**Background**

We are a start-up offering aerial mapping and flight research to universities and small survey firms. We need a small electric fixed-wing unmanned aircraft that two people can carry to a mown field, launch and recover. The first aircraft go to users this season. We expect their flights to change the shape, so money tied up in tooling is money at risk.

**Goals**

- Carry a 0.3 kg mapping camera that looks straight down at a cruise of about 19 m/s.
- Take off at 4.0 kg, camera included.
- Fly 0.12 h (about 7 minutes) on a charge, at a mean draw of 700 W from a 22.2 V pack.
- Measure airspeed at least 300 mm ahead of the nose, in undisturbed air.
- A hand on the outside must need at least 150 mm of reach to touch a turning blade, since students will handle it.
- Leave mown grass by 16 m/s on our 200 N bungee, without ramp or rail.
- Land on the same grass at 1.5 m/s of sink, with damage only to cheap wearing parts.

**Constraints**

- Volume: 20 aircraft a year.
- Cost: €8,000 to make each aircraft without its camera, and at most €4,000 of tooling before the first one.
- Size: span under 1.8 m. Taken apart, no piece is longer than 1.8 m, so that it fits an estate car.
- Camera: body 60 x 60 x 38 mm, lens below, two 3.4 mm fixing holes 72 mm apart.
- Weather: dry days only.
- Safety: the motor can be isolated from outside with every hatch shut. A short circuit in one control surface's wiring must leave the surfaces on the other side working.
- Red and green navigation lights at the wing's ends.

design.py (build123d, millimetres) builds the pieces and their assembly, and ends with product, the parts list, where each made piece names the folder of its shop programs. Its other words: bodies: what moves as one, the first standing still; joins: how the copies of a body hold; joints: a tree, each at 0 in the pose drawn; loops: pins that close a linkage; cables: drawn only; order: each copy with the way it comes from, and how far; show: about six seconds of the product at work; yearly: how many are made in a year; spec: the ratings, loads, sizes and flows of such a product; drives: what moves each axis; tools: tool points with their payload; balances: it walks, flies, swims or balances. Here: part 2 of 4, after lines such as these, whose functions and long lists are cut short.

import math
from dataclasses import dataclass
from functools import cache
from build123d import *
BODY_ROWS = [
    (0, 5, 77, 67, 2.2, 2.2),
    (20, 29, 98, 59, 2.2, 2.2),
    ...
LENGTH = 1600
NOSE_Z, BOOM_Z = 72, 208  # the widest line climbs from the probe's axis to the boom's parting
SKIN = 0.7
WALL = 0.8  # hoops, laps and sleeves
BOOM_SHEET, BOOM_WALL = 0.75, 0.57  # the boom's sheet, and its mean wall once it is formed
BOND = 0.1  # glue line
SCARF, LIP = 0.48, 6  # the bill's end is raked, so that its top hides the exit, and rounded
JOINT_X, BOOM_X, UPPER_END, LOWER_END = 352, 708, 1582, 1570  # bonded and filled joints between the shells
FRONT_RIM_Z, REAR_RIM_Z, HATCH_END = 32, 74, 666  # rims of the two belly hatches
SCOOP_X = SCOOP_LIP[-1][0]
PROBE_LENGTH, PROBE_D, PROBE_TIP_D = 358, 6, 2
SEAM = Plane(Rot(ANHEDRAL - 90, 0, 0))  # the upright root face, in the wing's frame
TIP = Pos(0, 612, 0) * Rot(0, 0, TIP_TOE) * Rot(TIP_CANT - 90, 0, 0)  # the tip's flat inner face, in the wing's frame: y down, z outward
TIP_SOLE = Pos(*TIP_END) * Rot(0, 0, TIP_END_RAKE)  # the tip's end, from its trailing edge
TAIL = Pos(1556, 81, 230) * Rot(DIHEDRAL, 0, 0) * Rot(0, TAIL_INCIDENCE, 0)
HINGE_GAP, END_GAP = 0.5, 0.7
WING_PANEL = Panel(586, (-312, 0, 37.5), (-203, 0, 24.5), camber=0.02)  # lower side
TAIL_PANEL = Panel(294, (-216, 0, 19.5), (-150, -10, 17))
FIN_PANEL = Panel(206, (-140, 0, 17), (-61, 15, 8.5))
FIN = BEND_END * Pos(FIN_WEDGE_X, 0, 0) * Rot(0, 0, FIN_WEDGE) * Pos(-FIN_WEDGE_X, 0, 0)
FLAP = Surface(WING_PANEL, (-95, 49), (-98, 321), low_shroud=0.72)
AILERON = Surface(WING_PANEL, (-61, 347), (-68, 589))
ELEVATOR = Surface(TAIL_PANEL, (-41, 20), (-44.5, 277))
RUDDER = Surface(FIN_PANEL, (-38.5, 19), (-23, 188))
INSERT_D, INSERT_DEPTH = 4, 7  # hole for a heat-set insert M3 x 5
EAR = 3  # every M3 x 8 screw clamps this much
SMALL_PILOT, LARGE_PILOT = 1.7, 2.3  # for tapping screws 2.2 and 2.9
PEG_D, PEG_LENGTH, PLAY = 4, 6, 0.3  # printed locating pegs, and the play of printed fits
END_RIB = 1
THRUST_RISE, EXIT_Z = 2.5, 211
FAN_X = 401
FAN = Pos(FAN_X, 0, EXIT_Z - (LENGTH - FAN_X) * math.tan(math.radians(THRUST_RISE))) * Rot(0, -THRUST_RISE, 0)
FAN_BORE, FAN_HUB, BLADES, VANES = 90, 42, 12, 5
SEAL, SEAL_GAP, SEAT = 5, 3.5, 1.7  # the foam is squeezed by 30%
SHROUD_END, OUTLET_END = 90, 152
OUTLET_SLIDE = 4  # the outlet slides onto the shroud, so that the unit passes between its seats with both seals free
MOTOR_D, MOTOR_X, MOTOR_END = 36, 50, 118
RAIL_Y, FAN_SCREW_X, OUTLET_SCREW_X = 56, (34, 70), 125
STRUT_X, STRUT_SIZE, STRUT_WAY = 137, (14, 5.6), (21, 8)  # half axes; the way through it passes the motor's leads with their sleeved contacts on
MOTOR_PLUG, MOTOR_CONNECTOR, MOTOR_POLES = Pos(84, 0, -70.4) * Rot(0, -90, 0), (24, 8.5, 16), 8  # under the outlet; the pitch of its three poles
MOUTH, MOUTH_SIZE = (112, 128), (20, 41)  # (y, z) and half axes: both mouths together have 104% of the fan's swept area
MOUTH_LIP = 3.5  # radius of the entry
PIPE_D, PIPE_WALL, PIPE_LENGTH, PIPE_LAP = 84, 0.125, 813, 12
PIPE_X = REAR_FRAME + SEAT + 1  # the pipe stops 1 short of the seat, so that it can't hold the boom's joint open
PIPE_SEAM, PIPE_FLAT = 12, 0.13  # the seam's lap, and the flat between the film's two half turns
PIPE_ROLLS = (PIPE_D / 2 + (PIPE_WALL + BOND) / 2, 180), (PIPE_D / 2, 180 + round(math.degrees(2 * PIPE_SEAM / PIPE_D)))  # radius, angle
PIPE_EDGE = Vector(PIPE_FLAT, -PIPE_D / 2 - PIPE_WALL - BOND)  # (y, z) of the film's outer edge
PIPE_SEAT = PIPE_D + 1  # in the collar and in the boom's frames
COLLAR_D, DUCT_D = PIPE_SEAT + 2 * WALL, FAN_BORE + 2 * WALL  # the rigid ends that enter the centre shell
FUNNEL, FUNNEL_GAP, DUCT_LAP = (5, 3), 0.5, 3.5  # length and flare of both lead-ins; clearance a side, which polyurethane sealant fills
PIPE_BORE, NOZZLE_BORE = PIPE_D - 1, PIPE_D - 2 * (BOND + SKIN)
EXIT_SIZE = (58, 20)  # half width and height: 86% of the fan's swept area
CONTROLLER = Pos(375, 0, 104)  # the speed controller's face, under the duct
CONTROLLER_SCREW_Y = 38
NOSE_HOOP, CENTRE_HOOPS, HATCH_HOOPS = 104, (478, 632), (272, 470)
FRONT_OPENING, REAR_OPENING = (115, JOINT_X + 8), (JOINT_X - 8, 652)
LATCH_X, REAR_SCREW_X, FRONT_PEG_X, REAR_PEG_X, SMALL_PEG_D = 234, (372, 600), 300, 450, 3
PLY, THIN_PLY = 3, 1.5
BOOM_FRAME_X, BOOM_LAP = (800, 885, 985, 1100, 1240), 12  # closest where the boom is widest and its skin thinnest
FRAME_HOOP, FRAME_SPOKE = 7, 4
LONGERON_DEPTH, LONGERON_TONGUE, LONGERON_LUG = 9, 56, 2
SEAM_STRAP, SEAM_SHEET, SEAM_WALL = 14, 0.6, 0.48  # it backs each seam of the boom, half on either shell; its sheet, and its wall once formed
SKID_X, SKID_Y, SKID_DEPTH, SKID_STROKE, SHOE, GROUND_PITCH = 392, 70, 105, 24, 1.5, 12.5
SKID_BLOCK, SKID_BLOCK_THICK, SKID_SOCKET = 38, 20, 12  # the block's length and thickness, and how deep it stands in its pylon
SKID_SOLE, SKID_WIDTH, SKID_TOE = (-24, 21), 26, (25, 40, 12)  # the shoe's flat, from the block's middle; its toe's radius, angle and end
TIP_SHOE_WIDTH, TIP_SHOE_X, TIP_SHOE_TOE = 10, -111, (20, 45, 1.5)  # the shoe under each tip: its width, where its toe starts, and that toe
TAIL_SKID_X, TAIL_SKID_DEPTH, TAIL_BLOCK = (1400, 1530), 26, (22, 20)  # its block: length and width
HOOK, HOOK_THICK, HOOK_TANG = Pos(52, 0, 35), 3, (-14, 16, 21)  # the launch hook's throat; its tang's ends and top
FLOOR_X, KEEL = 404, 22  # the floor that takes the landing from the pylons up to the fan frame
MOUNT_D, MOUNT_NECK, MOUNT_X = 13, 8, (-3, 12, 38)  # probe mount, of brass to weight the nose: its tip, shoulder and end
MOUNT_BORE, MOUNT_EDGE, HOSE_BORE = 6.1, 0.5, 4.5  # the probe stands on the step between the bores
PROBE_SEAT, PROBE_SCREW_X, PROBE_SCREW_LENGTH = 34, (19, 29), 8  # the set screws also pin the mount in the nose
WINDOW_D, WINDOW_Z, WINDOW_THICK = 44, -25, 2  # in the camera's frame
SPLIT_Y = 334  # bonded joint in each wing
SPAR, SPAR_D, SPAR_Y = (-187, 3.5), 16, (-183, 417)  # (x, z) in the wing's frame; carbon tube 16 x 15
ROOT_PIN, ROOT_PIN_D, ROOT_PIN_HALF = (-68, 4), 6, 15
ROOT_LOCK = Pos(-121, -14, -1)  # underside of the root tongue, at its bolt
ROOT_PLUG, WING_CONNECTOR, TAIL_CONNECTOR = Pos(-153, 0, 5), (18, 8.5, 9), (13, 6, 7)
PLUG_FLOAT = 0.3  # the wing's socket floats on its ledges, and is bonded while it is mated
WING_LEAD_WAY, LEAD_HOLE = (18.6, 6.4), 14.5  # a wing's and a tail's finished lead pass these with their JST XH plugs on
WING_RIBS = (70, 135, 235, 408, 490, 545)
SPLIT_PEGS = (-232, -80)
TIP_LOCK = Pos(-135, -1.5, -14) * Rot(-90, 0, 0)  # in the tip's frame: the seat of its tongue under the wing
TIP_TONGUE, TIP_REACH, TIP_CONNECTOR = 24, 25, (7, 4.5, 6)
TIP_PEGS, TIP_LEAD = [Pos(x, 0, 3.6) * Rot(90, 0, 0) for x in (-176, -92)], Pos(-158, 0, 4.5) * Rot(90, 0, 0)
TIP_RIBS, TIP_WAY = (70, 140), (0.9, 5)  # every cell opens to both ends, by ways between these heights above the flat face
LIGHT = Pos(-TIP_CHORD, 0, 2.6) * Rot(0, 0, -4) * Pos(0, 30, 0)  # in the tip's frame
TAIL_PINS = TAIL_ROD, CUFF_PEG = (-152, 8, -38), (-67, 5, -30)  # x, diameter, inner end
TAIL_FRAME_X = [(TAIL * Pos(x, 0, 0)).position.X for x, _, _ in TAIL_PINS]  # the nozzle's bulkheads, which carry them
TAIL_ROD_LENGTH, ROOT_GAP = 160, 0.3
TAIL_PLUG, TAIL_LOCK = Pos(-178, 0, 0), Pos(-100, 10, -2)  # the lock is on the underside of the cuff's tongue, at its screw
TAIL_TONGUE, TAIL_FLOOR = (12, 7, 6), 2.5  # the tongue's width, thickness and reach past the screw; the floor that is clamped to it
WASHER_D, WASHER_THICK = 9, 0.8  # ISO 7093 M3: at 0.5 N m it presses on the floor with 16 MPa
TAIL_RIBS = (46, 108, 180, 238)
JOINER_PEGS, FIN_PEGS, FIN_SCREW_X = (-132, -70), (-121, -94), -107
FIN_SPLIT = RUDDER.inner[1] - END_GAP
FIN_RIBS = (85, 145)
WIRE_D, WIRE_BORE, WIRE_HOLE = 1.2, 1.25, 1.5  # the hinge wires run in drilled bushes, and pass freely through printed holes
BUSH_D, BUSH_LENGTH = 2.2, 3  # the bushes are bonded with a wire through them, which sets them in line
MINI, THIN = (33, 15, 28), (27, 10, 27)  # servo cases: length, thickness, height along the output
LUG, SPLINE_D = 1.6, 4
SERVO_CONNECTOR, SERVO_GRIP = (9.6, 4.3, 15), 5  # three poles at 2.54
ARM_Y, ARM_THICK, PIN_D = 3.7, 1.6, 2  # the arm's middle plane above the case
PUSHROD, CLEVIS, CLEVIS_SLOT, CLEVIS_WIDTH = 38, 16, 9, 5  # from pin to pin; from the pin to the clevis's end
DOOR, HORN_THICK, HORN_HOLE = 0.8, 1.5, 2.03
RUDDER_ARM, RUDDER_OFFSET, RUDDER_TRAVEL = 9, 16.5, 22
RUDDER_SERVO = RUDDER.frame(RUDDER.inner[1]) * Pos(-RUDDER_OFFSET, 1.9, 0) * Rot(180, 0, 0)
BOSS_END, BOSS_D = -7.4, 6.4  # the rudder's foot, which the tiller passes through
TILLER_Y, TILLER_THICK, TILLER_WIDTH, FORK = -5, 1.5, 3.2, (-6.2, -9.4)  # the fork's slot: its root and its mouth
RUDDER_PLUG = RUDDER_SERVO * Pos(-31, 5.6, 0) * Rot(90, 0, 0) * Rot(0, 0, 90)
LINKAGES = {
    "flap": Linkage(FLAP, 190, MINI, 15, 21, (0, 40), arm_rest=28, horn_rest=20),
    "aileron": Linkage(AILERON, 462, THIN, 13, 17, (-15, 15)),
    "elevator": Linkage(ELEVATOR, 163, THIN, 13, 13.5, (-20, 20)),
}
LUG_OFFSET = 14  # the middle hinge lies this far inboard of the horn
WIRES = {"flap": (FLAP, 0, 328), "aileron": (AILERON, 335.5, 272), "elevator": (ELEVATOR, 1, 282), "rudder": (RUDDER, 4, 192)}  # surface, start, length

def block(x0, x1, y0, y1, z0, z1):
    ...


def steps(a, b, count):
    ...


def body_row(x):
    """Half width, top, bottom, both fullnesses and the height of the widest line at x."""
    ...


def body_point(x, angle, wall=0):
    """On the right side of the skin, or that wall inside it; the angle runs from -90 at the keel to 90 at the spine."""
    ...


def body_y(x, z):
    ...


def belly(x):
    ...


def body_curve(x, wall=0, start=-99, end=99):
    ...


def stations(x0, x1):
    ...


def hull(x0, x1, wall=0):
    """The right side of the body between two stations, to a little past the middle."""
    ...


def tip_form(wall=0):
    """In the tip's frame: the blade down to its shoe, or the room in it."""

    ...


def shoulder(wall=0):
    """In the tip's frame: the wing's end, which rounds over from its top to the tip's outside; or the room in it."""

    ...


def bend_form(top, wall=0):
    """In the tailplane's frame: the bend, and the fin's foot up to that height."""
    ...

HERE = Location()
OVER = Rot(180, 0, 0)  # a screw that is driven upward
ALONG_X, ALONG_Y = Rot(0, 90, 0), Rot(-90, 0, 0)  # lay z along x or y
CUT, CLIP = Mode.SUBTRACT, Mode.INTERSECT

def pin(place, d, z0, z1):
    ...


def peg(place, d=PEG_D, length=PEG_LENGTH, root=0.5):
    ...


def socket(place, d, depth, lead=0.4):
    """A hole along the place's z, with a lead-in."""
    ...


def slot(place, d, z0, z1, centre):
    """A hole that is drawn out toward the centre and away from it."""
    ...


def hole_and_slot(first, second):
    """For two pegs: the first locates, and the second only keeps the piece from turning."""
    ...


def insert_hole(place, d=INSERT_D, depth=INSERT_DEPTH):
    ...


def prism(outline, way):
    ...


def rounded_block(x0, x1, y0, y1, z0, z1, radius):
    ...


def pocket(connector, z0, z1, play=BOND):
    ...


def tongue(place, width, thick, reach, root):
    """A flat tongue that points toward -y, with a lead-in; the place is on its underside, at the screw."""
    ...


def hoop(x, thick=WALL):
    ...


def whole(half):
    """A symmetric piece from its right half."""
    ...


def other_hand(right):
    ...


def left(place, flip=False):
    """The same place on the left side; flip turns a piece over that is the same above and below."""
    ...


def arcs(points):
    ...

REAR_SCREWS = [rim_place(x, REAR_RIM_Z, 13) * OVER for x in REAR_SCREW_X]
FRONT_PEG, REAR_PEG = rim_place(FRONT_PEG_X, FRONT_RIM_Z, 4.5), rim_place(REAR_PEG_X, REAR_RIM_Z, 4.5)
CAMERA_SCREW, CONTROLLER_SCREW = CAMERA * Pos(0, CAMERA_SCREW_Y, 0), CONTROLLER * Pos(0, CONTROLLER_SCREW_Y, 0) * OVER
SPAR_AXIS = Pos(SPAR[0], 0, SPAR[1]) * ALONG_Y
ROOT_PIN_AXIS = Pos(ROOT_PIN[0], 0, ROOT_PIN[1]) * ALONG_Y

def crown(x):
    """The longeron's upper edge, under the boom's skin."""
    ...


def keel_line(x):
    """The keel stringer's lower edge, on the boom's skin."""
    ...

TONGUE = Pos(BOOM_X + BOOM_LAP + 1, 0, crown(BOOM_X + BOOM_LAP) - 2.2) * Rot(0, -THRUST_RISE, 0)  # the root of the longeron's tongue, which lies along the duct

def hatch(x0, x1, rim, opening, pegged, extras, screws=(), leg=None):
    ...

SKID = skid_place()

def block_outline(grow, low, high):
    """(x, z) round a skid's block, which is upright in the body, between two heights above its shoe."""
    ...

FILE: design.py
def pylon(wall):
    """A skid's leg with the socket for its block; or the room in it, which is open to the hatch."""
    width = SKID_BLOCK_THICK + 2 * (BOND + WALL - wall)
    with BuildPart() as leg:
        with BuildSketch(Plane.XY.offset(-SKID_DEPTH)):
            with Locations((SKID_X, SKID_Y)):
                SlotCenterToCenter(SKID_BLOCK + 2, width)
        extrude(amount=SKID_DEPTH + REAR_RIM_Z / 2)
        split(bisect_by=Plane(SKID).offset(SHOE + BOND + SKID_STROKE + 1.5 * wall))
        outline, across = block_outline(BOND + wall, 0, SKID_STROKE + SKID_SOCKET + BOND + 2 * wall), SKID_BLOCK_THICK + 2 * (BOND + wall)
        add(prism([(x, SKID_Y - across / 2, z) for x, z in outline], (0, across, 0)), mode=CUT)
    return leg.part


def make_fan_hatch():
    """It carries both pylons. A floor, which is also their web, leads the landing up to the rim by flanged struts and a tie;
    a rib through each leads its drag to the hoops."""
    rim, keel = body_y(FLOOR_X, REAR_RIM_Z), body_row(FLOOR_X)[2]

    def window(grow, half):
        corners = [(-20, keel + KEEL - 4 - grow), (0, keel + KEEL - 4 - grow), (rim - 26 + 5 * grow, REAR_RIM_Z - 5), (-20, REAR_RIM_Z - 5)]
        return prism([(FLOOR_X - half, y, z) for y, z in corners], (2 * half, 0, 0))

    floor = block(FLOOR_X - 0.6, FLOOR_X + 0.6, -10, 200, -SKID_DEPTH, 100).fuse(window(1.4, 5)).cut(window(0, 6))
    front, rear = JOINT_X, HATCH_HOOPS[1] + 0.4
    side = [(front, 5), (rear, 5), (rear, belly(rear) + 16), (FLOOR_X, keel + KEEL + 6), (front, belly(front) + 14)]
    extras = [floor, prism([(x, SKID_Y - END_RIB / 2, z) for x, z in side], (0, END_RIB, 0)), hoop(HATCH_HOOPS[1])]
    return whole(hatch(JOINT_X + PLAY, HATCH_END, REAR_RIM_Z, REAR_OPENING, REAR_PEG, extras, REAR_SCREWS, pylon))


def shoe(corners, radii, widths):
    """A strip that is bent hot through the (x, z) corners of its middle line, with half widths (x, y)."""
    with BuildPart() as strip:
        with BuildLine(Plane.XZ) as middle:
            FilletPolyline(*corners, radius=radii)
        (x0, z0), (x1, z1) = corners[:2]
        with BuildSketch(Plane((x0, 0, z0), x_dir=(0, 1, 0), z_dir=(x1 - x0, 0, z1 - z0))):
            Rectangle(2 * max(y for _, y in widths) + 2, SHOE)
        sweep(path=middle.wire())
        with BuildSketch(Plane.XY.offset(-SKID_DEPTH - 5)):
            Polygon(*((x, -y) for x, y in widths), *widths[::-1], align=None)
        extrude(amount=300, mode=CLIP)
    return strip.part


def shoe_foot(*xs):
    return [(x, belly(x) - SHOE / 2 - 1.5 * BOND) for x in xs]


def ski(start, heel, width, toe):
    """A shoe whose flat sole lies on z = 0 from start to heel, with a toe that is turned up ahead of it."""
    radius, angle, end = toe
    tangent = radius * math.tan(math.radians(angle / 2))
    corner = Vector(start - tangent, SHOE / 2)
    tip = corner + Vector(-tangent - end, 0).rotate(Axis.Z, -angle)
    widths = [(tip.X - 1, 0.3 * width), (start + 2, width / 2), (heel - 8, width / 2), (heel + 1, 0.35 * width)]
    return [(heel, SHOE / 2), (corner.X, corner.Y), (tip.X, tip.Y)], radius, widths


def belly_shoe():
    return ski(*SKID_SOLE, SKID_WIDTH, SKID_TOE)


def tip_shoe():
    return ski(TIP_SHOE_X, 0, TIP_SHOE_WIDTH, TIP_SHOE_TOE)


def make_belly_skid():
    """Bonded under its block; both are cut out and renewed together when they are worn."""
    return shoe(*belly_shoe())


def make_tip_shoe():
    """Bonded under a tip's end. It slides if the wing drops by more than 6.5 degrees, or 4 in a firm touchdown."""
    return shoe(*tip_shoe())


def make_skid_block():
    """Flat, with the body's x and z as its x and y."""
    with BuildPart() as pad:
        with BuildSketch():
            Polygon(*block_outline(0, 0, SKID_STROKE + SKID_SOCKET), align=None)
        extrude(amount=SKID_BLOCK_THICK, dir=(0, 0, 1))
    return pad.part


TAIL_BLOCK_X = TAIL_FRAME_X[1]  # under the nozzle's rear bulkhead
TAIL_SOLE = belly(TAIL_BLOCK_X) - TAIL_SKID_DEPTH


def tail_shoe():
    (front, rear), (length, width), sole = TAIL_SKID_X, TAIL_BLOCK, TAIL_SOLE + SHOE / 2
    corners = [*shoe_foot(front, front + 25), (TAIL_BLOCK_X - length, sole), (TAIL_BLOCK_X + length - 4, sole), (rear, sole + 12)]
    return corners, (20, 20, 20), [(front - 2, 6), (TAIL_BLOCK_X - length, width / 2), (TAIL_BLOCK_X + length / 2, width / 2), (rear + 2, 5)]


def make_tail_skid():
    """It touches first, and keeps the boom off the ground; bonded by its nose, and cut off when it is worn."""
    return shoe(*tail_shoe())


def make_tail_skid_block():
    """Flat, as the belly's blocks are. It yields at 90 N, which the boom bears."""
    ends = [TAIL_BLOCK_X + way * TAIL_BLOCK[0] / 2 for way in (-1, 1)]
    with BuildPart() as pad:
        with BuildSketch():
            Polygon(*((x, TAIL_SOLE + SHOE + BOND) for x in ends), *((x, belly(x) - BOND) for x in ends[::-1]), align=None)
        extrude(amount=TAIL_BLOCK[1], dir=(0, 0, 1))
    return pad.part


def make_launch_hook():
    """Flat, from its throat. A bungee of 200 N draws the aircraft along mown grass on its own three skids, with no ramp or rail.
    With 20 degrees of flap it flies off as it stands, at 16 m/s, and the ring drops off aft."""
    front, rear, top = HOOK_TANG
    with BuildPart() as hook:
        with BuildSketch() as outline:
            Polygon((front, top), (front, 10), (-6, -8), (13, -8), (13, -3.5), (0, -3.5), (0, 5), (rear, 7), (rear, top), align=None)
            fillet(outline.vertices(), 2)
            with Locations((-6, top - 5), (8, top - 7)):
                Circle(1.6, mode=CUT)  # the glue keys through these
        extrude(amount=HOOK_THICK, dir=(0, 0, 1))
    return hook.part


def make_camera_window():
    with BuildPart() as window:
        with BuildSketch():
            Circle(WINDOW_D / 2)
        extrude(amount=WINDOW_THICK)
    return window.part


def make_probe_mount():
    tip, shoulder, end = MOUNT_X
    with BuildPart() as mount:
        with BuildSketch(Plane.XZ):
            Polygon((0, tip), (PROBE_D / 2 + MOUNT_EDGE, tip), (MOUNT_NECK / 2, 0), (MOUNT_NECK / 2, shoulder), (MOUNT_D / 2 - MOUNT_EDGE, shoulder), (MOUNT_D / 2, shoulder + MOUNT_EDGE), (MOUNT_D / 2, end), (0, end), align=None)
        revolve(axis=Axis.Z)
        add([pin(HERE, MOUNT_BORE, tip, PROBE_SEAT), pin(HERE, HOSE_BORE, tip, end)], mode=CUT)
        add([pin(Pos(0, 0, x) * ALONG_X, 3, 0, MOUNT_D) for x in PROBE_SCREW_X], mode=CUT)
    return mount.part


# ---- Ducts
def duct_section(x, wall):
    """One branch of the intake, from the mouth in the scoop to the fan's circle."""

    def lines(x):
        s = min(max((x - SCOOP_X - MOUTH_LIP) / (FAN_X - 8 - SCOOP_X - MOUTH_LIP), 0), 1)
        ease = s * s * (3 - 2 * s)
        inward = ease + 0.3 * s * (1 - s) ** 2
        half = MOUTH_SIZE[0] + (FAN_BORE / 2 - MOUTH_SIZE[0]) * (0.45 * ease + 0.55 * ease**4)
        return MOUTH[0] * (1 - inward), MOUTH[1] + (duct_z(x) - MOUTH[1]) * ease, half, MOUTH_SIZE[1] + (FAN_BORE / 2 - MOUTH_SIZE[1]) * ease

    y, z, half, high = lines(x)
    lean = [(b - a) / 2 for a, b in zip(lines(x - 1), lines(x + 1))]
    half, high = half + wall * math.hypot(1, abs(lean[0]) + abs(lean[2])), high + wall * math.hypot(1, abs(lean[1]) + abs(lean[3]))
    return ring([Vector(x, y - half * math.cos(a), z + high * math.sin(a)) for a in steps(0, 2 * math.pi, 25)[:-1]])


def duct_z(x):
    return EXIT_Z - (LENGTH - x) * math.tan(math.radians(THRUST_RISE))


def ring(points):
    return Wire([Edge.make_spline(points, periodic=True, parameters=list(range(len(points) + 1)))])


def make_intake_duct():
    start = SCOOP_X + MOUTH_LIP + 2 * BOND
    with BuildPart() as half:
        add(Solid.make_loft([duct_section(x, SKIN + 0.08) for x in steps(start, FAN_X + 4, 24)]))
        with BuildSketch(Plane.YZ.offset(start)):
            with Locations(MOUTH):
                Ellipse(MOUTH_SIZE[0] + 2.5, MOUTH_SIZE[1] + 2.5)
        extrude(amount=1.5)
        add([CONTROLLER * block(-17, 17, -5, 23, 0, 20), CONTROLLER * rounded_block(-19, 19, -9, CONTROLLER_SCREW_Y + 5, 0, 1.5, 3), pin(CONTROLLER_SCREW, 8, -INSERT_DEPTH - 1, -1)])
        add(Solid.make_loft([duct_section(x, 0) for x in steps(start - 1, FAN_X + 6, 24)]), mode=CUT)
        add([CONTROLLER * block(-15.5, 15.5, -10, 21.5, -1, 25), insert_hole(CONTROLLER_SCREW)], mode=CUT)  # window for the speed controller's fins
        add(FAN * block(-300, -FUNNEL_GAP, 0, 200, -150, 150), mode=CLIP)  # it ends short of the seal, and has nothing to butt on
    return whole(half.part)


def make_duct_seal():
    with BuildPart() as seal:
        with BuildSketch():
            Circle(FAN_BORE / 2 + 6)
            Circle(DUCT_D / 2 + FUNNEL_GAP, mode=CUT)
        extrude(amount=SEAL)
    return seal.part


def tail_cone(wall):
    start, end = MOTOR_END + OUTLET_SLIDE + 0.5 - wall, OUTLET_END - 1 - 1.5 * wall
    return [(start, 0), (end, 0), (end, 7 - wall), (STRUT_X + 2, 15.5 - wall), (start, MOTOR_D / 2 + 0.2 - wall)]


def make_fan_outlet():
    """In the fan's frame: the sleeve behind the shroud, with the motor's tail cone on a hollow strut for its leads, and a holder for their socket.
    It goes in pushed right onto the shroud; then each is slid against its seal and screwed."""
    bore, lap, step = FAN_BORE / 2, SHROUD_END - 5, SHROUD_END + OUTLET_SLIDE
    with BuildPart() as outlet:
        with BuildSketch():
            Polygon((lap, bore + 2), (lap + 0.4, bore + 1.6), (step, bore + 1.6), (step, bore), (OUTLET_END, PIPE_BORE / 2), (OUTLET_END, bore + 6), (OUTLET_END - 1.5, bore + 6), (OUTLET_END - 1.5, PIPE_BORE / 2 + 0.9), (step + 2, bore + 0.7), (step + 1, bore + 2.6), (lap, bore + 2.6), align=None)
            Polygon(*tail_cone(0), align=None)
        revolve(axis=Axis.X)
        with BuildSketch(Plane.XY.offset(-bore + 0.6)):
            with Locations((STRUT_X, 0)):
                Ellipse(*STRUT_SIZE)
        extrude(amount=bore - 2)
        with BuildSketch():
            Polygon(*tail_cone(0.9), align=None)
        revolve(axis=Axis.X, mode=CUT)
        for side in (1, -1):
            with Locations((OUTLET_SCREW_X, side * (RAIL_Y - 3.5), -EAR / 2)):
                Box(14, 19, EAR)
            with Locations((OUTLET_SCREW_X, side * RAIL_Y, 0)):
                Hole(1.7)
        with BuildSketch(Plane.XY.offset(-bore - 3)):
            with Locations((STRUT_X, 0)):
                SlotOverall(*STRUT_WAY)
        extrude(amount=bore - 2, mode=CUT)
        add([MOTOR_PLUG * pocket(MOTOR_CONNECTOR, -10, -2, 1.1), MOTOR_PLUG * block(0, -MOTOR_PLUG.position.Z - bore - 2, -1.5, 1.5, -10, -2)])
        add(MOTOR_PLUG * pocket(MOTOR_CONNECTOR, -11, 0), mode=CUT)
    return outlet.part


def make_tailpipe():
    """Film that is rolled along x, and lapped along its underside on a line of transfer tape."""
    (outer, half_turn), (inner, with_lap) = PIPE_ROLLS
    with BuildPart() as pipe:
        with BuildSketch(Plane.YZ):
            with BuildLine():
                ends = []
                for side in (0, PIPE_WALL):
                    first = JernArc(PIPE_EDGE - (0, side), (1, 0), outer + side, half_turn)
                    flat = Line(first @ 1, first @ 1 - (PIPE_FLAT, 0))
                    ends.append((first @ 0, JernArc(flat @ 1, (-1, 0), inner + side, with_lap) @ 1))
                for edge in zip(*ends):
                    Line(*edge)
            make_face()
        extrude(amount=PIPE_LENGTH, dir=(1, 0, 0))
    return pipe.part


def make_tailpipe_collar():
    """Bonded round the film while that is on its mandrel, it keeps the pipe's end round and leads it into the funnel."""
    inner, outer = PIPE_SEAT / 2, COLLAR_D / 2
    return about_x([(0, inner), (PIPE_LAP - 0.3, inner), (PIPE_LAP, inner + 0.3), (PIPE_LAP, outer + 0.3), (PIPE_LAP - 1, outer), (0.4, outer), (0, outer - 0.3)])


def nozzle_section(x, wall):
    """Round at the tailpipe, flat at the exit."""
    start = (FAN * Pos(PIPE_X + PIPE_LENGTH, 0, 0)).position.X
    s = min(max((x - start) / (LENGTH - start), 0), 1)
    ease = s * s * (3 - 2 * s)
    half, high = (NOZZLE_BORE / 2 + (end - NOZZLE_BORE / 2) * ease + wall for end in EXIT_SIZE)
    n = 2 + 2 * s**3
    spokes = [(math.sin(a), -math.cos(a)) for a in steps(0, 2 * math.pi, 41)[:-1]]
    radii = [(abs(y) ** n + abs(z) ** n) ** (-1 / n) for y, z in spokes]
    return ring([Vector(x, half * y * r, duct_z(x) + high * z * r) for (y, z), r in zip(spokes, radii)])


def body_ring(x, wall, rake=0):
    """A whole section; a raked one leans forward from x at the top of the bill's end."""
    points = []
    for angle in steps(-90, 270, 41)[:-1]:
        point = body_point(x, angle, wall)
        for _ in range(8 if rake else 0):
            point = body_point(x - rake * (BODY_ROWS[-1][2] - point.Z), angle, wall)
        points.append(point)
    return ring(points)


def rod_axis(rod):
    return Pos(rod[0], 0, 0) * ALONG_Y


UPPER_HOLES, LOWER_HOLES = [(CUFF_PEG[0], 5.5)], [(TAIL_ROD[0], 8.5), (TAIL_PLUG.position.X, LEAD_HOLE)]  # x in the tail's frame, drill
SEAM_X, SEAM_ANGLE = (BOOM_X + BOOM_LAP + 0.5, (TAIL * TAIL_PLUG).position.X - LEAD_HOLE), 25  # the seam straps


def boom_holes(holes):
    return [pin(side * Pos(x, 0, 0) * ALONG_Y, d, *span) for x, d in holes for side, span in ((TAIL, (-28, 0)), (left(TAIL), (0, 28)))]


def make_nozzle():
    """It ends the tailpipe, carries the tail's rods and cuffs on two flanged bulkheads, backs the boom's seams aft of their straps,
    and is the rounded lip of the tail end."""
    start = (FAN * Pos(PIPE_X + PIPE_LENGTH - PIPE_LAP, 0, 0)).position.X
    inset, collar = BOOM_WALL + BOND, LOWER_END - 6
    front, rear = TAIL_FRAME_X
    with BuildPart() as carriers:
        add([block(SEAM_X[1] + 0.5, collar - 0.5, -90, 90, BOOM_Z - SEAM_STRAP / 2, BOOM_Z + SEAM_STRAP / 2), *(block(x - 3, x + 3, -90, 90, 100, 300) for x in (front, rear))])
        add(Solid.make_loft([body_ring(x, inset + WALL) for x in steps(start, collar, 8)]), mode=CUT)
        add(block(collar - 6, collar - 0.5, -90, 90, BOOM_Z - 0.5, BOOM_Z + 0.5))
        for rod, x in zip(TAIL_PINS, (front, rear)):
            add([block(x - 0.5, x + 0.5, -90, 90, 100, 300), block(x - 1.5, x + 1.5, -4, 4, BOOM_Z, 300)])
            add([pin(side * rod_axis(rod), rod[1] + 3.2, *span) for side, span in ((TAIL, (-50, 0)), (left(TAIL), (0, 50)))])
        add(block(TAIL_BLOCK_X - TAIL_BLOCK[0] / 2, TAIL_BLOCK_X + TAIL_BLOCK[0] / 2, -18, 18, 100, BOOM_Z - 10))  # pad over the tail skid
        add(Solid.make_loft([body_ring(x, inset) for x in steps(start, collar, 8)]), mode=CLIP)
        add([block(x - 4, x + 4, -PLY / 2 - BOND, PLY / 2 + BOND, crown(x) - LONGERON_DEPTH - 0.3, 300) for x in (front, rear)], mode=CUT)
        add(boom_holes(LOWER_HOLES[-1:]), mode=CUT)
    with BuildPart() as bill:
        add(Solid.make_loft([body_ring(collar + (LENGTH - LIP - collar) * f, 0, SCARF * f) for f in steps(0, 1, 4)]))
        add(Solid.make_loft([body_ring(LENGTH - LIP * (1 - math.sin(a)), 2.4 * (1 - math.cos(a)), SCARF) for a in steps(0, 1.3, 5)]))
        laps = block(0, UPPER_END, -90, 90, BOOM_Z, 300).fuse(block(0, LOWER_END, -90, 90, 100, BOOM_Z))
        add(laps.cut(Solid.make_loft([body_ring(x, inset) for x in steps(collar - 2, UPPER_END + 2, 4)])), mode=CUT)
        add(Solid.make_loft([body_ring(collar - 1 + (LENGTH - LIP - collar) * f, inset + WALL + 0.1, SCARF * f) for f in steps(0, 1, 4)]), mode=CUT)
    with BuildPart() as nozzle:
        add(Solid.make_loft([nozzle_section(x, SKIN + 0.03) for x in steps(start, LENGTH, 16)]))
        split(bisect_by=Plane((LENGTH - LIP, 0, BODY_ROWS[-1][2]), z_dir=(-1, 0, SCARF)))
        add(bill.part)
        add(carriers.part)
        add(Solid.make_loft([nozzle_section(x, 0) for x in steps(start - 2, LENGTH + 1, 16)]), mode=CUT)
        add([socket(side * Pos(rod[0], way * -20, 0) * Rot(way * 90, 0, 0) * Pos(0, 0, -8), rod[1] + 0.2, -rod[2] - 11.5) for rod in TAIL_PINS for side, way in ((TAIL, 1), (left(TAIL), -1))], mode=CUT)
    return nozzle.part

# ---- Boom
def boom_band(x0, x1, start, end, inset=0, thick=BOOM_WALL):
    """A formed sheet between two angles, that far inside the skin."""

    def section(x):
        outer, inner = (body_curve(x, wall, start, end) for wall in (inset, inset + thick))
        return Wire([outer, Edge.make_line(outer @ 1, inner @ 1), inner, Edge.make_line(inner @ 0, outer @ 0)])

    return Solid.make_loft([section(x) for x in stations(x0, x1)])


def boom_shell(start, end, tail):
    way = 1 if start == 0 else -1
    return boom_band(BOOM_X + BOND, tail - BOND, start, end).split(Plane((0, 0, BOOM_Z + way * BOND), z_dir=(0, 0, way)), keep=Keep.TOP)


def make_boom_upper_shell():
    with BuildPart() as shell:
        add(boom_shell(0, 180, UPPER_END))
        add(boom_holes(UPPER_HOLES), mode=CUT)
    return shell.part


def make_boom_lower_shell():
    with BuildPart() as shell:
        add(boom_shell(180, 360, LOWER_END))
        add(boom_holes(LOWER_HOLES), mode=CUT)
    return shell.part


@cache
def make_right_seam_strap():
    """From the centre shell's lap to the nozzle. Cemented into the lower shell, it is the lip that the upper one goes over."""
    with BuildPart() as strap:
        add(boom_band(*SEAM_X, -SEAM_ANGLE, SEAM_ANGLE, BOOM_WALL + BOND, SEAM_WALL))
        add(block(0, LENGTH, 0, 200, BOOM_Z - SEAM_STRAP / 2, BOOM_Z + SEAM_STRAP / 2), mode=CLIP)
    return strap.part


def make_left_seam_strap():
    return other_hand(make_right_seam_strap())


def strap_reach(x):
    """How far out a frame at x may stand, for the seam straps to pass it from below."""
    return min(body_y(x, BOOM_Z + way * SEAM_STRAP / 2) for way in (1, -1)) - BOOM_WALL - SEAM_WALL - 2 * BOND - 0.1


def frame_place(x):
    return Location(Plane.YZ.offset(x))


def boom_frame(x):
    """Flat, with the body's y and z as its x and y: a hoop and a ring round the tailpipe, joined by four spokes, with notches for longeron and keel."""
    rear = x + THIN_PLY

    def outline(inset):
        points = [body_point(rear, a, inset) for a in steps(-90, 270, 41)]
        return Face(Wire(arcs([Vector(p.Y, p.Z) for p in points])))

    centre, notches = duct_z(x + THIN_PLY / 2), ((crown(rear), PLY), (keel_line(rear), THIN_PLY))
    with BuildPart() as frame:
        with BuildSketch(mode=Mode.PRIVATE) as windows:
            add(outline(BOOM_WALL + BOND + FRAME_HOOP))
            with Locations((0, centre)):
                Circle(PIPE_SEAT / 2 + FRAME_SPOKE, mode=CUT)
                Rectangle(FRAME_SPOKE, 400, mode=CUT)
            with Locations((0, BOOM_Z)):
                Rectangle(400, FRAME_SPOKE, mode=CUT)
            with Locations([(0, z) for z, _ in notches]):
                Circle(LONGERON_DEPTH + FRAME_HOOP - 1, mode=CUT)
        with BuildSketch():
            add(outline(BOOM_WALL + BOND))
            add(windows.sketch, mode=CUT)
            with Locations((0, centre)):
                Circle(PIPE_SEAT / 2 + 0.1, mode=CUT)
            for z, thick in notches:
                with Locations((0, z)):
                    Rectangle(thick + 2 * BOND, 2 * LONGERON_DEPTH, mode=CUT)
            Rectangle(2 * strap_reach(rear), 1000, mode=CLIP)
        extrude(amount=THIN_PLY, dir=(0, 0, 1))
    return frame.part


def make_front_boom_frame():
    return boom_frame(BOOM_FRAME_X[0])


def make_second_boom_frame():
    return boom_frame(BOOM_FRAME_X[1])


def make_third_boom_frame():
    return boom_frame(BOOM_FRAME_X[2])


def make_fourth_boom_frame():
    return boom_frame(BOOM_FRAME_X[3])


def make_rear_boom_frame():
    return boom_frame(BOOM_FRAME_X[4])


def stringer(line, depth, start, end, *bulkheads):
    """A strip that reaches by depth from its line on the skin, with a lug on either side of each frame and of each (x, thickness) more."""
    outer, inner = ([Vector(x, line(x) + inward) for x in steps(start, end, 17)] for inward in (0, depth))
    with BuildSketch() as strip:
        with BuildLine():
            add(arcs(outer) + arcs(inner))
            Line(outer[0], inner[0])
            Line(outer[-1], inner[-1])
        make_face()
        for x, thick in (*((x + THIN_PLY / 2, THIN_PLY) for x in BOOM_FRAME_X), *bulkheads):
            with Locations([(x + way * ((thick + PLY) / 2 + BOND), line(x) + depth) for way in (1, -1)]):
                Rectangle(PLY, 2 * LONGERON_LUG)
    return strip.sketch


def make_longeron():
    """Flat, with the body's x and z as its x and y; bonded under the boom's crown, which a landing squeezes. Its lugs space and
    clock the frames and the nozzle on the tailpipe, and its tongue sets the boom's line in the centre shell."""
    front, rear = TAIL_FRAME_X
    strip = stringer(crown, -LONGERON_DEPTH, TONGUE.position.X, rear + 6, (front, PLY))
    tongue = [(0, 0), (1 - LONGERON_TONGUE, 0), (-LONGERON_TONGUE, -1), (-LONGERON_TONGUE, 1 - LONGERON_DEPTH), (1 - LONGERON_TONGUE, -LONGERON_DEPTH), (30, -LONGERON_DEPTH), (30, -5)]
    with BuildPart() as longeron:
        with BuildSketch():
            add(strip)
            Polygon(*((point.X, point.Z) for point in ((TONGUE * Pos(x, 0, z)).position for x, z in tongue)), align=None)
        extrude(amount=PLY, dir=(0, 0, 1))
    return longeron.part


def make_keel_stringer():
    """Flat, as the longeron is; bonded along the boom's belly, which a hand grips and up elevator squeezes. Its lugs hold the frames square."""
    strip = stringer(keel_line, LONGERON_DEPTH, BOOM_X + BOOM_LAP + 0.3, BOOM_FRAME_X[-1] + 20)
    with BuildPart() as keel:
        extrude(strip, amount=THIN_PLY, dir=(0, 0, 1))
    return keel.part


# ---- Wing, tail and their surfaces
def rib_windows(panel, y, bays, margin=3):
    """Lightening holes through a rib, each between two shares of the chord."""
    front, rear, _ = panel.row(y)
    holes = []
    for bay in bays:
        xs = [front + (rear - front) * share for share in steps(*bay, 3)]
        top, low = ([Vector(x, y - 3, panel.skin(x, y, side) - side * margin) for x in xs] for side in (1, -1))
        hole = Face(Wire([Edge.make_three_point_arc(*top), Edge.make_line(top[2], low[2]), Edge.make_three_point_arc(*low[::-1]), Edge.make_line(low[0], top[0])]))
        holes.append(Solid.extrude(hole.fillet_2d(0.3 * min(edge.length for edge in hole.edges()), hole.vertices()), (0, 6, 0)))
    return holes


def rib(panel, y, bays):
    return block(-400, 40, y - SKIN / 2, y + SKIN / 2, -40, 40).cut(*rib_windows(panel, y, bays))


def wing_bays(y):
    """Windows ahead of the spar and behind it, or two at fixed shares of the chord past its end."""
    front, rear, _ = WING_PANEL.row(y)
    spar, edge = (SPAR[0] - front) / (rear - front), (SPAR_D / 2 + 4) / (rear - front)
    if y > SPAR_Y[1]:
        return [(0.06, 0.28), (0.31, 0.6)]
    return [(0.04, spar - edge), (spar + edge, 0.57)]


def servo_lugs(servo):
    length, thick, height = servo
    return [(thick / 2 - length - 3.5, -8), ((thick - length) / 2, -height - 3.5)]


def door_holes(servo):
    length, thick, height = servo
    return [(thick / 2 - length - 4, -height - 4), (thick / 2 + 4.5, -5)]


def door_edges(servo, grow=0):
    length, thick, height = servo
    return thick / 2 - length - 9.5 - grow, thick / 2 + 11 + grow, -height - 21 - grow, 9.5 + grow


def door_z(servo):
    return -servo[1] / 2 - 0.2


def servo_screws(link):
    """Two through the servo's lugs, two through its door."""
    lugs = [link.case * Pos(x, y, -0.8) * OVER for x, y in servo_lugs(link.servo)]
    return lugs + [link.case * Pos(x, y, door_z(link.servo) - DOOR) * OVER for x, y in door_holes(link.servo)]


def servo_posts(link):
    return [pin(place, 5.6, -40, -start) for place, start in zip(servo_screws(link), (1.6, 1.6, DOOR, DOOR))]


def servo_frame(link):
    """The door's seat, the posts, the webs that brace both lugs' posts each way and tie the skins, and a cradle for the socket."""
    x0, x1, y0, y1 = door_edges(link.servo, 1.2)
    (front, side), (middle, foot) = servo_lugs(link.servo)
    along = [block(a, b, y - 0.5, y + 0.5, -20, 40) for a, b, y in ((x0 - 6, PUSHROD, foot), (x0 - 7, front, side))]
    across = [block(x - 0.5, x + 0.5, a, b, -20, 40) for x, a, b in ((front, foot, y1 + 10), (middle, y0 - 1, foot))]
    webs = [web.cut(block(*door_edges(link.servo), -25, LUG / 2), block(front + 3, middle - 5, foot - 1, foot + 1, 9.5, 16.5)) for web in along + across]  # the window passes the outer wing's leads
    seat = block(x0, x1, y0, y1, -20, door_z(link.servo) + 1.2)
    return [*(link.case * solid for solid in (seat, *webs)), *servo_posts(link), link.plug * block(-5.9, 5.9, 0, link.servo[1] / 2 - 1.5, -10, -3)]


def servo_bay(link):
    z = door_z(link.servo)
    opening = (link.case * rounded_block(*door_edges(link.servo, -2.5), z - 1, z + 1.5, 2)).cut(*servo_posts(link)[2:])
    return [link.case * rounded_block(*door_edges(link.servo, 0.2), -25, z, 4.2), opening, link.plug * pocket(SERVO_CONNECTOR, -16, 1), *(pin(place, SMALL_PILOT, -7.5, 0) for place in servo_screws(link))]


def hinge_bosses(surface):
    return [pin(surface.frame(y) * ALONG_Y, 5.5, *span) for y, span in ((surface.inner[1], (-8, -1)), (surface.outer[1], (1, 9.5)))]


def bush_seat(place):
    return pin(place, BUSH_D + 2 * BOND, -1, BUSH_LENGTH)


def end_bush(surface, y):
    """Just under an end of the surface, with z inward."""
    return surface.frame(y) * ALONG_Y * (HERE if y == surface.inner[1] else OVER) * Pos(0, 0, 0.2)


def hinge_bushes(link):
    """Three in the surface, at its ends and beside its horn, and one in the fixed panel's lug."""
    surface = link.surface
    middle = surface.frame(link.y - LUG_OFFSET) * ALONG_Y
    return [end_bush(surface, surface.inner[1]), end_bush(surface, surface.outer[1]), middle * Pos(0, 0, 2), middle * Pos(0, 0, -BUSH_LENGTH / 2)]


def hinge_lug(link):
    r, half = link.surface.radius(link.y) + HINGE_GAP + 0.4, BUSH_LENGTH / 2
    place = link.surface.frame(link.y - LUG_OFFSET)
    return (place * block(-r, 0, -half, half, -1.6, 1.6)).fuse(pin(place * ALONG_Y, 4.2, -half, half)).cut(pin(place * ALONG_Y, BUSH_D + 2 * BOND, -2 * half, 2 * half))


def wire_place(name):
    surface, start, _ = WIRES[name]
    return surface.frame(start) * ALONG_Y


def wire_hole(name, before, after):
    return pin(wire_place(name), WIRE_HOLE, -before, WIRES[name][2] + after)


def hollow_surface(surface, ribs, solids):
    """A closed shell with ribs, bosses for the hinge wire at both ends, and holes that let the powder out."""
    y0, y1 = surface.inner[1], surface.outer[1]
    vents = [(surface.hinge(y) + (0.3 * (surface.panel.row(y)[1] - surface.hinge(y).X), 0, -0.2 * surface.hinge(y).Z)) for y in (y0, y1)]
    vent = pin(Location(Plane(vents[0], z_dir=vents[1] - vents[0])), max(4.2, 0.7 * surface.radius(y1)), -3, y1 - y0 + 3 if ribs else 3)
    with BuildPart() as room:
        add(surface.form(y0 + SKIN, y1 - SKIN, SKIN + 0.02))
        add([block(-200, 40, y, y + SKIN, -30, 30) for y in steps(y0, y1, ribs + 2)[1:-1]] + [*(pin(surface.frame(y) * ALONG_Y, 4.4, -4, 4) for y in (y0, y1)), *solids], mode=CUT)
    with BuildPart() as shell:
        add(surface.form(y0, y1))
        add(room.part, mode=CUT)
        add([vent, pin(surface.frame(y0) * ALONG_Y, WIRE_HOLE, -20, y1 - y0 + 20)], mode=CUT)
    return shell.part


def horn_place(link):
    return link.hinge * Pos(link.horn_pin()) * Rot(90, 0, 0) * Pos(0, 0, -HORN_THICK / 2)


@cache
def linked_surface(name):
    """With a notch for the middle hinge and a slot for the horn."""
    link = LINKAGES[name]
    middle, r = link.surface.frame(link.y - LUG_OFFSET), link.surface.radius(link.y)
    up, down = (math.radians(angle + 4) for angle in (-link.travel[0], link.travel[1]))
    jaws = [Vector(2.5 * math.sin(a), -1.9, side * 2.5 * math.cos(a)) for a, side in ((up, 1), (down, -1))]
    mouth = [jaws[0], jaws[0] + Vector(-math.cos(up), 0, math.sin(up)) * 2 * r, jaws[1] + Vector(-math.cos(down), 0, -math.sin(down)) * 2 * r, jaws[1]]
    slot = horn_place(link) * block(3 - BOND, 16 + BOND, 0, 14 + BOND, -BOND, HORN_THICK + BOND)
    with BuildPart() as surface:
        add(hollow_surface(link.surface, 2, [middle * block(-20, 4, -3, 6, -20, 20), horn_place(link) * block(1.5, 17.5, 0, 40, -1.3, HORN_THICK + 1.3)]))
        add([middle * prism(mouth, (0, 3.8, 0)), pin(middle * ALONG_Y, 5.02, -1.9, 1.9), slot, *(bush_seat(place) for place in hinge_bushes(link)[:3])], mode=CUT)
    return surface.part


def make_right_flap():
    return linked_surface("flap")


def make_left_flap():
    return other_hand(make_right_flap())


def make_right_aileron():
    return linked_surface("aileron")


def make_left_aileron():
    return other_hand(make_right_aileron())


def make_right_elevator():
    return linked_surface("elevator")


def make_left_elevator():
    return other_hand(make_right_elevator())


RUDDER_BUSH = end_bush(RUDDER, RUDDER.outer[1])


def make_rudder():
    """Its foot reaches down into the fin joiner, with a slot for the tiller, which is its lower bearing."""
    foot = RUDDER.frame(RUDDER.inner[1])
    with BuildPart() as rudder:
        add(hollow_surface(RUDDER, 0, [foot * block(-10, 4, -2, 4.5, -10, 10)]))
        add(pin(foot * ALONG_Y, BOSS_D, BOSS_END, 0.6))
        add([foot * ALONG_Y * pocket((2 * BOSS_D, TILLER_WIDTH), TILLER_Y - BOND, TILLER_Y + TILLER_THICK + BOND), pin(foot * ALONG_Y, WIRE_HOLE, -10, 5), bush_seat(RUDDER_BUSH)], mode=CUT)
    return rudder.part


def make_rudder_tiller():
    """It turns on the hinge wire itself, so only 0.05 there and 0.03 in the fork lie across its arm: 0.6 degrees of play."""
    root, mouth = FORK
    side = [(2.7, TILLER_WIDTH / 2), (-BOSS_D / 2 - 0.2, TILLER_WIDTH / 2), (root + 0.6, 2.5), (mouth, 1.8)]
    with BuildPart() as tiller:
        with BuildSketch():
            Polygon(*side, *((x, -y) for x, y in side[::-1]), align=None)
            Circle(WIRE_BORE / 2, mode=CUT)
            with Locations((mouth, 0)):
                Rectangle(2 * (root - mouth), HORN_HOLE, mode=CUT)
        extrude(amount=TILLER_THICK, dir=(0, 0, 1))
    return tiller.part


def span_peg(panel, x, y):
    return Pos(panel.mid(x, y)) * ALONG_Y


def wing_room(link, y0, y1):
    with BuildPart() as room:
        add(WING_PANEL.form(y0, y1, SKIN + 0.02))
        add(link.surface.bay(SKIN + 0.02), mode=CUT)
        add([rib(WING_PANEL, y, wing_bays(y)) for y in WING_RIBS if y0 < y < y1], mode=CUT)
        add([pin(SPAR_AXIS, SPAR_D + 2.6, y - 5, y + 5) for y in (3, *WING_RIBS, SPLIT_Y - 4, SPLIT_Y + 4) if y0 - 3 < y < min(y1, SPAR_Y[1])], mode=CUT)
        add(servo_frame(link) + hinge_bosses(link.surface), mode=CUT)
    return room.part


@cache
def make_right_inner_wing():
    link = LINKAGES["flap"]
    with BuildPart() as room:
        add(wing_room(link, -5, SPLIT_Y - END_RIB))
        split(bisect_by=SEAM.offset(END_RIB))
        add([pin(ROOT_PIN_AXIS, ROOT_PIN_D + 4, -5, ROOT_PIN_HALF + 1.5), ROOT_PLUG * ALONG_Y * pocket(WING_CONNECTOR, -3, 9, 1.2), ROOT_LOCK * block(-10, 10, 0, 17.5, -30, 30)], mode=CUT)
    with BuildPart() as wing:
        add(WING_PANEL.form(-6, SPLIT_Y))
        split(bisect_by=SEAM)
        add(FLAP.bay(), mode=CUT)
        add(room.part, mode=CUT)
        add([hinge_lug(link), tongue(ROOT_LOCK, 20, 12, 9, 15), *(peg(span_peg(WING_PANEL, x, SPLIT_Y)) for x in SPLIT_PEGS)])
        add([socket(SPAR_AXIS * Pos(0, 0, -0.5), SPAR_D + 2 * BOND, SPLIT_Y + 2, 0.8), socket(ROOT_PIN_AXIS, ROOT_PIN_D + BOND, ROOT_PIN_HALF), wire_hole("flap", 3, 0.3)], mode=CUT)
        add([ROOT_PLUG * ALONG_Y * pocket(WING_CONNECTOR, -3, 11), pin(wire_place("flap"), 7, -3, 4), insert_hole(ROOT_LOCK * OVER, 5, 8)], mode=CUT)
        add(servo_bay(link), mode=CUT)
        add(rib_windows(WING_PANEL, SPLIT_Y, wing_bays(SPLIT_Y)[1:], 5) + rib_windows(WING_PANEL, 0.5, [(0.06, 0.33), (0.66, 0.75)], 5), mode=CUT)
    return wing.part


def make_left_inner_wing():
    return other_hand(make_right_inner_wing())


def tip_tongue(grow, z0, z1):
    """In the tip's frame: the outline of its tongue, which tapers beyond the screw."""
    side = [(TIP_TONGUE / 2 + grow, TIP_LOCK.position.Z - min(grow, 0.4)), (TIP_TONGUE / 2 + grow, 3), (TIP_TONGUE / 4 + grow, TIP_REACH + grow)]
    return TIP_LOCK * prism([(x, y, z0) for x, y in (*side, *((-x, y) for x, y in side[::-1]))], (0, 0, z1 - z0))


@cache
def make_right_outer_wing():
    link, (front, rear) = LINKAGES["aileron"], TIP_PEGS
    with BuildPart() as room:
        add(wing_room(link, SPLIT_Y + END_RIB, 620))
        split(bisect_by=Plane(TIP).offset(-END_RIB), keep=Keep.BOTTOM)
        add(TIP * shoulder(WALL + 0.02))
        add([TIP * tip_tongue(1.3, -1.2, 20), TIP * TIP_LOCK * block(-0.6, 0.6, -20, 51, -30, 20), TIP * TIP_LEAD * pocket(TIP_CONNECTOR, 0, 4, 1), TIP * pin(TIP_LOCK, 8, -25, 0), TIP * pin(front, SMALL_PEG_D + 3, 0, 4.5), TIP * slot(rear, SMALL_PEG_D + 3, 0, 4.5, front.position)], mode=CUT)
    with BuildPart() as wing:
        add(WING_PANEL.form(SPLIT_Y, 621))
        split(bisect_by=Plane(TIP), keep=Keep.BOTTOM)
        add(TIP * shoulder())
        add(AILERON.bay(), mode=CUT)
        add(room.part, mode=CUT)
        add(hinge_lug(link))
        add([socket(SPAR_AXIS * Pos(0, 0, SPLIT_Y), SPAR_D + 2 * BOND, SPAR_Y[1] - SPLIT_Y + 0.5), wire_hole("aileron", 0.3, 12)], mode=CUT)
        add(TIP * block(AILERON.outer[0] - 5, AILERON.outer[0] + 4, -7, 1, 1, 5.5), mode=CUT)  # with the tip off, pliers reach the hinge wire here
        add([slot(span_peg(WING_PANEL, x, SPLIT_Y), PEG_D + PLAY, -1, PEG_LENGTH + 0.5, SPAR_AXIS.position) for x in SPLIT_PEGS], mode=CUT)
        add([TIP * socket(front, SMALL_PEG_D + PLAY, 3.5), TIP * slot(rear, SMALL_PEG_D + PLAY, -1, 3.5, front.position), TIP * TIP_LEAD * pocket(TIP_CONNECTOR, -1, TIP_CONNECTOR[2], PLUG_FLOAT / 2)], mode=CUT)
        add([TIP * tip_tongue(PLAY, 0, 20), TIP * insert_hole(TIP_LOCK)], mode=CUT)
        add(servo_bay(link), mode=CUT)
        add(rib_windows(WING_PANEL, SPLIT_Y, wing_bays(SPLIT_Y)[1:], 5), mode=CUT)
    return wing.part


def make_left_outer_wing():
    return other_hand(make_right_outer_wing())


@cache
def make_right_wing_tip():
    """In the tip's frame. It hangs under the wing's end on two pegs and a tongue, whose nylon screw breaks first if the tip digs in:
    at about 28 N either way on its end. The light's plug then pulls apart. The ways that let the powder out lie in line,
    from the top, which the wing covers, through both ribs to the end, which the shoe covers."""
    low, high = TIP_WAY
    with BuildPart() as room:
        add(tip_form(SKIN + 0.02))
        add([block(-250, 10, y, y + SKIN, -5, 20).cut(*(block(a, b, y - 1, y + 2, low, high) for a, b in ((-178, -142), (-128, -101), (-97, -60)))) for y in TIP_RIBS], mode=CUT)
        spar = TIP_LOCK.position.X
        flanges = prism([(spar - TIP_TONGUE / 2 - 3, 0, -2), (spar + TIP_TONGUE / 2 + 3, 0, -2), (spar + 1, 110, -2), (spar - 1, 110, -2)], (0, 0, 20)).cut(tip_form(2 * SKIN))
        add([block(spar - 0.6, spar + 0.6, 0, 180, -5, 20), flanges], mode=CUT)
        add([TIP_LOCK * block(-TIP_TONGUE / 2, TIP_TONGUE / 2, -30, 0, 0, 9), LIGHT * block(-5, 7, -10, 10, -5, 10), TIP_LEAD * pocket(TIP_CONNECTOR, -4, 0, 1)], mode=CUT)
    with BuildPart() as tip:
        add(tip_form())
        add(room.part, mode=CUT)
        taper = TIP_LOCK * prism([(-TIP_TONGUE, y, z) for y, z in ((4, 2 * EAR + 0.5), (TIP_REACH + 1, 2.5), (TIP_REACH + 1, 10), (4, 10))], (2 * TIP_TONGUE, 0, 0))
        add([tip_tongue(0, 0, 2 * EAR + 0.5).cut(taper), *(peg(place, SMALL_PEG_D, 3) for place in TIP_PEGS)])
        add([pin(TIP_LOCK, 3.6, -1, 5), pin(TIP_LOCK, 6.6, EAR, 10), TIP_LEAD * pocket(TIP_CONNECTOR, -6, 1)], mode=CUT)
        add([LIGHT * block(-5, 5.1, -8.1, 8.1, -5, 10), LIGHT * pin(Pos(0, 0, -0.6) * ALONG_X, 1.8, 0, 9)], mode=CUT)
        add([block(a, b, -1, 1.5, low, top) for a, b, top in ((-187, -181, high), (-171, -165, high + 2), (-120, -97, high + 3), (-87, -58, high))], mode=CUT)
        add([TIP_SOLE * block(a, b, -SHOE - 1.5, 0, low, high) for a, b in ((-98, -76), (-70, -50))], mode=CUT)
    return tip.part


def make_left_wing_tip():
    return other_hand(make_right_wing_tip())


@cache
def make_right_tailplane():
    """It slides on by its rod, and fits in one position only: the cuff's tongue enters its pocket, and is screwed from below."""
    link, (width, thick, reach) = LINKAGES["elevator"], TAIL_TONGUE
    half, root = width / 2 + PLAY, -TAIL_LOCK.position.Y - 1
    with BuildPart() as room:
        add(TAIL_PANEL.form(1, TAIL_PANEL.span - 1, SKIN + 0.02))
        add(ELEVATOR.bay(SKIN + 0.02), mode=CUT)
        add([rib(TAIL_PANEL, y, [(0.05, 0.15 if y < 150 else 0.27), (0.35 if y < 150 else 0.3, 0.6)]) for y in TAIL_RIBS], mode=CUT)
        add([pin(rod_axis(TAIL_ROD), TAIL_ROD[1] + 2.4, y - 4, y + 4) for y in (3, *TAIL_RIBS) if y < TAIL_ROD[2] + TAIL_ROD_LENGTH], mode=CUT)
        add([*servo_frame(link), *hinge_bosses(ELEVATOR), TAIL_PLUG * ALONG_Y * pocket(TAIL_CONNECTOR, -1, 6, 1.5)], mode=CUT)
        add([TAIL_LOCK * block(-half - 1, half + 1, root, reach + 1.5, -TAIL_FLOOR, 15), pin(TAIL_LOCK, WASHER_D + 2.6, -10, 0)], mode=CUT)
    with BuildPart() as tail:
        add(TAIL_PANEL.form(0, TAIL_PANEL.span))
        add(ELEVATOR.bay(), mode=CUT)
        add(room.part, mode=CUT)
        add(hinge_lug(link))
        add([TAIL_LOCK * block(-half, half, root, reach + 0.5, 0, thick + PLAY), pin(TAIL_LOCK, 3.6, -10, 1), pin(TAIL_LOCK, WASHER_D + 0.6, -10, -TAIL_FLOOR)], mode=CUT)
        add([socket(rod_axis(TAIL_ROD), TAIL_ROD[1] + 2 * BOND, TAIL_ROD[2] + TAIL_ROD_LENGTH + 0.5), wire_hole("elevator", 3, 0.3), pin(wire_place("elevator"), 5, -3, 2)], mode=CUT)
        add([TAIL_PLUG * ALONG_Y * pocket(TAIL_CONNECTOR, -3, 9), *hole_and_slot(*(span_peg(TAIL_PANEL, x, TAIL_PANEL.span) * OVER for x in JOINER_PEGS))], mode=CUT)
        add(servo_bay(link), mode=CUT)
        add(rib_windows(TAIL_PANEL, TAIL_PANEL.span, [(0.2, 0.5)]) + rib_windows(TAIL_PANEL, 0, [(0.34, 0.48), (0.6, 0.7)]), mode=CUT)
    return tail.part


def make_left_tailplane():
    return other_hand(make_right_tailplane())


@cache
def make_right_tail_fairing():
    """In the tailplane's frame: a cuff that is pegged and bonded to the boom, with the rod's outer seat and the tongue that sets the tail's incidence."""
    width, thick, reach = TAIL_TONGUE
    with BuildPart() as room:
        add(TAIL_PANEL.form(-31, -1 - ROOT_GAP, SKIN + 0.02))
        add([pin(rod_axis(TAIL_ROD), TAIL_ROD[1] + 4, -35, 0), pin(rod_axis(CUFF_PEG), CUFF_PEG[1] + 1, -35, 0), block(CUFF_PEG[0] - 0.5, CUFF_PEG[0] + 0.5, -35, 0, -10, 10)], mode=CUT)
        add([TAIL_LOCK * Pos(way * (width - END_RIB) / 2, 0, 0) * block(-END_RIB / 2, END_RIB / 2, -45, 0, -10, 15) for way in (1, -1)], mode=CUT)
    with BuildPart() as cuff:
        add(TAIL_PANEL.form(-30, -ROOT_GAP))
        add(room.part, mode=CUT)
        add(tongue(TAIL_LOCK * Rot(0, 0, 180), width, thick, reach, TAIL_LOCK.position.Y + 3))
        add(TAIL.inverse() * hull(1310, 1580, -BOND), mode=CUT)
        add(peg(Pos(0, -10, 0) * rod_axis(CUFF_PEG) * OVER, CUFF_PEG[1] - BOND, -CUFF_PEG[2] - 12))
        add([socket(rod_axis(TAIL_ROD) * OVER, TAIL_ROD[1] + 0.2, 30), insert_hole(TAIL_LOCK * OVER, depth=thick + 1), TAIL_PLUG * ALONG_Y * pocket(TAIL_CONNECTOR, -3, 1, 0.8)], mode=CUT)
    return cuff.part


def make_left_tail_fairing():
    return other_hand(make_right_tail_fairing())


FIN_SCREW = Pos(FIN_SCREW_X, FIN_SPLIT - EAR, 0) * Rot(90, 0, 0)


def fin_web(half, y0, y1):
    """It ties the screw's boss to both skins."""
    return block(FIN_SCREW_X - half, FIN_SCREW_X + half, FIN_SPLIT + y0, FIN_SPLIT + y1, -12, 12)


def fin_peg(x):
    """It lies along the rudder's hinge, as the wire does."""
    return Location((x, FIN_SPLIT, 0), RUDDER.frame(FIN_SPLIT).orientation) * ALONG_Y


def rudder_servo_pocket():
    length, thick, height = THIN
    case = block(thick / 2 - length - 0.1, thick / 2 + 0.1, -height - 0.1, 12, -thick / 2 - 0.1, thick / 2 + 0.1)
    case = case.fillet(thick / 2, case.edges().filter_by(Axis.Y).group_by(Axis.X)[-1])
    lugs = [block(thick / 2 - length - 8, 0, -height + 2, 12, -2, 2), block(-12, -5, -height - 8, 0, -1, 1)]
    return [RUDDER_SERVO * solid for solid in (case, *lugs)]


def tiller_room():
    outline = [(4, 3.6), (0, 3.7), (-7, 5.2), (-22, 5.2), (-22, -5.2), (-7, -5.2), (0, -3.7), (4, -3.6)]
    return RUDDER.frame(RUDDER.inner[1]) * prism([(x, BOSS_END - 0.9, z) for x, z in outline], (0, 0.8 - BOSS_END, 0))


def make_fin():
    """The same on both sides. Its servo slides in from the root, and is bonded in both collars."""
    length, thick, height = THIN
    with BuildPart() as room:
        add(FIN_PANEL.form(FIN_SPLIT + 1, FIN_PANEL.span - 1, SKIN + 0.02))
        add(RUDDER.bay(SKIN + 0.02), mode=CUT)
        add([rib(FIN_PANEL, y, [(0.14, 0.45)]) for y in FIN_RIBS], mode=CUT)
        add([hinge_bosses(RUDDER)[1], pin(FIN_SCREW, 7, -15.5, 0), fin_web(2.5, 0, 12), fin_web(0.5, 0, 42)], mode=CUT)
        add([RUDDER_SERVO * block(thick / 2 - length - 1.5, RUDDER_OFFSET, *band, -10, 10) for band in ((-height - 1.5, 4 - height), (-6, 10))], mode=CUT)  # two collars round the servo
    with BuildPart() as fin:
        add(FIN_PANEL.form(FIN_SPLIT + 0.02, FIN_PANEL.span))
        add(RUDDER.bay(), mode=CUT)
        add(room.part, mode=CUT)
        add([*rudder_servo_pocket(), tiller_room(), wire_hole("rudder", 0, 0.3), pin(FIN_SCREW, LARGE_PILOT, -14, 0), RUDDER_PLUG * pocket(SERVO_CONNECTOR, -2, 6, 0.6)], mode=CUT)
        add(hole_and_slot(*(fin_peg(x) for x in FIN_PEGS)), mode=CUT)
    return fin.part


@cache
def make_right_fin_joiner():
    """In the tailplane's frame: the bend, and the foot of the fin, which holds the rudder's wire."""
    with BuildPart() as room:
        add(bend_form(FIN_SPLIT - 1, WALL))
        add([block(-200, 0, 0, TAIL_PANEL.span + 1, -20, 10), FIN * pin(FIN_SCREW, 8.2, -EAR, 50), FIN * RUDDER.frame(RUDDER.inner[1]) * block(-23.2, 5.5, BOSS_END - 2, 3, -10, 10)], mode=CUT)
        add([FIN * fin_web(1.5, -10, 0), FIN * RUDDER_PLUG * pocket(SERVO_CONNECTOR, -7, 1, 1.2)], mode=CUT)
        add(FIN * pin(wire_place("rudder"), 5, -1.5, 8), mode=CUT)
    with BuildPart() as joiner:
        add(bend_form(FIN_SPLIT))
        add(room.part, mode=CUT)
        add([*(peg(span_peg(TAIL_PANEL, x, TAIL_PANEL.span) * OVER) for x in JOINER_PEGS), *(FIN * peg(fin_peg(x), root=0.8) for x in FIN_PEGS)])
        add(FIN * RUDDER_SERVO * block(-20, -13, 0, 6, -3, 3))  # the post that sets the servo's height
        add([FIN * tiller_room(), FIN * wire_hole("rudder", 0.3, 0), FIN * pin(FIN_SCREW, 3.2, -EAR - 1, 1), FIN * pin(FIN_SCREW, 6.4, 0, 50)], mode=CUT)
        add([FIN * RUDDER_PLUG * pocket(SERVO_CONNECTOR, -15.5, 2), *rib_windows(TAIL_PANEL, TAIL_PANEL.span - 1.5, [(0.33, 0.5)], 4)], mode=CUT)
    return joiner.part


def make_left_fin_joiner():
    return other_hand(make_right_fin_joiner())


def servo_door(servo):
    x0, x1, y0, y1 = door_edges(servo)
    with BuildPart() as door:
        with BuildSketch():
            with Locations(((x0 + x1) / 2, (y0 + y1) / 2)):
                RectangleRounded(x1 - x0, y1 - y0, 4)
            with Locations((0, ARM_Y)):
                SlotOverall(servo[1] + 13, 6, mode=CUT)
            with Locations(*door_holes(servo)):
                Circle(1.25, mode=CUT)
        extrude(amount=DOOR)
    return door.part


def make_flap_servo_door():
    return servo_door(MINI)


def make_thin_servo_door():
    return servo_door(THIN)


def make_control_horn():
    with BuildPart() as horn:
        with BuildSketch():
            with BuildLine():
                nose = CenterArc((0, 0), 2.8, 145, 150)
                Polyline(nose @ 1, (16, 7), (16, 14), (3, 14), (3, 8.5), nose @ 0)
            make_face()
            Circle(HORN_HOLE / 2, mode=CUT)
            with Locations((7, 11.3), (12, 11.3)):
                Circle(1, mode=CUT)  # the glue keys through these
        extrude(amount=HORN_THICK, dir=(0, 0, 1))
    return horn.part
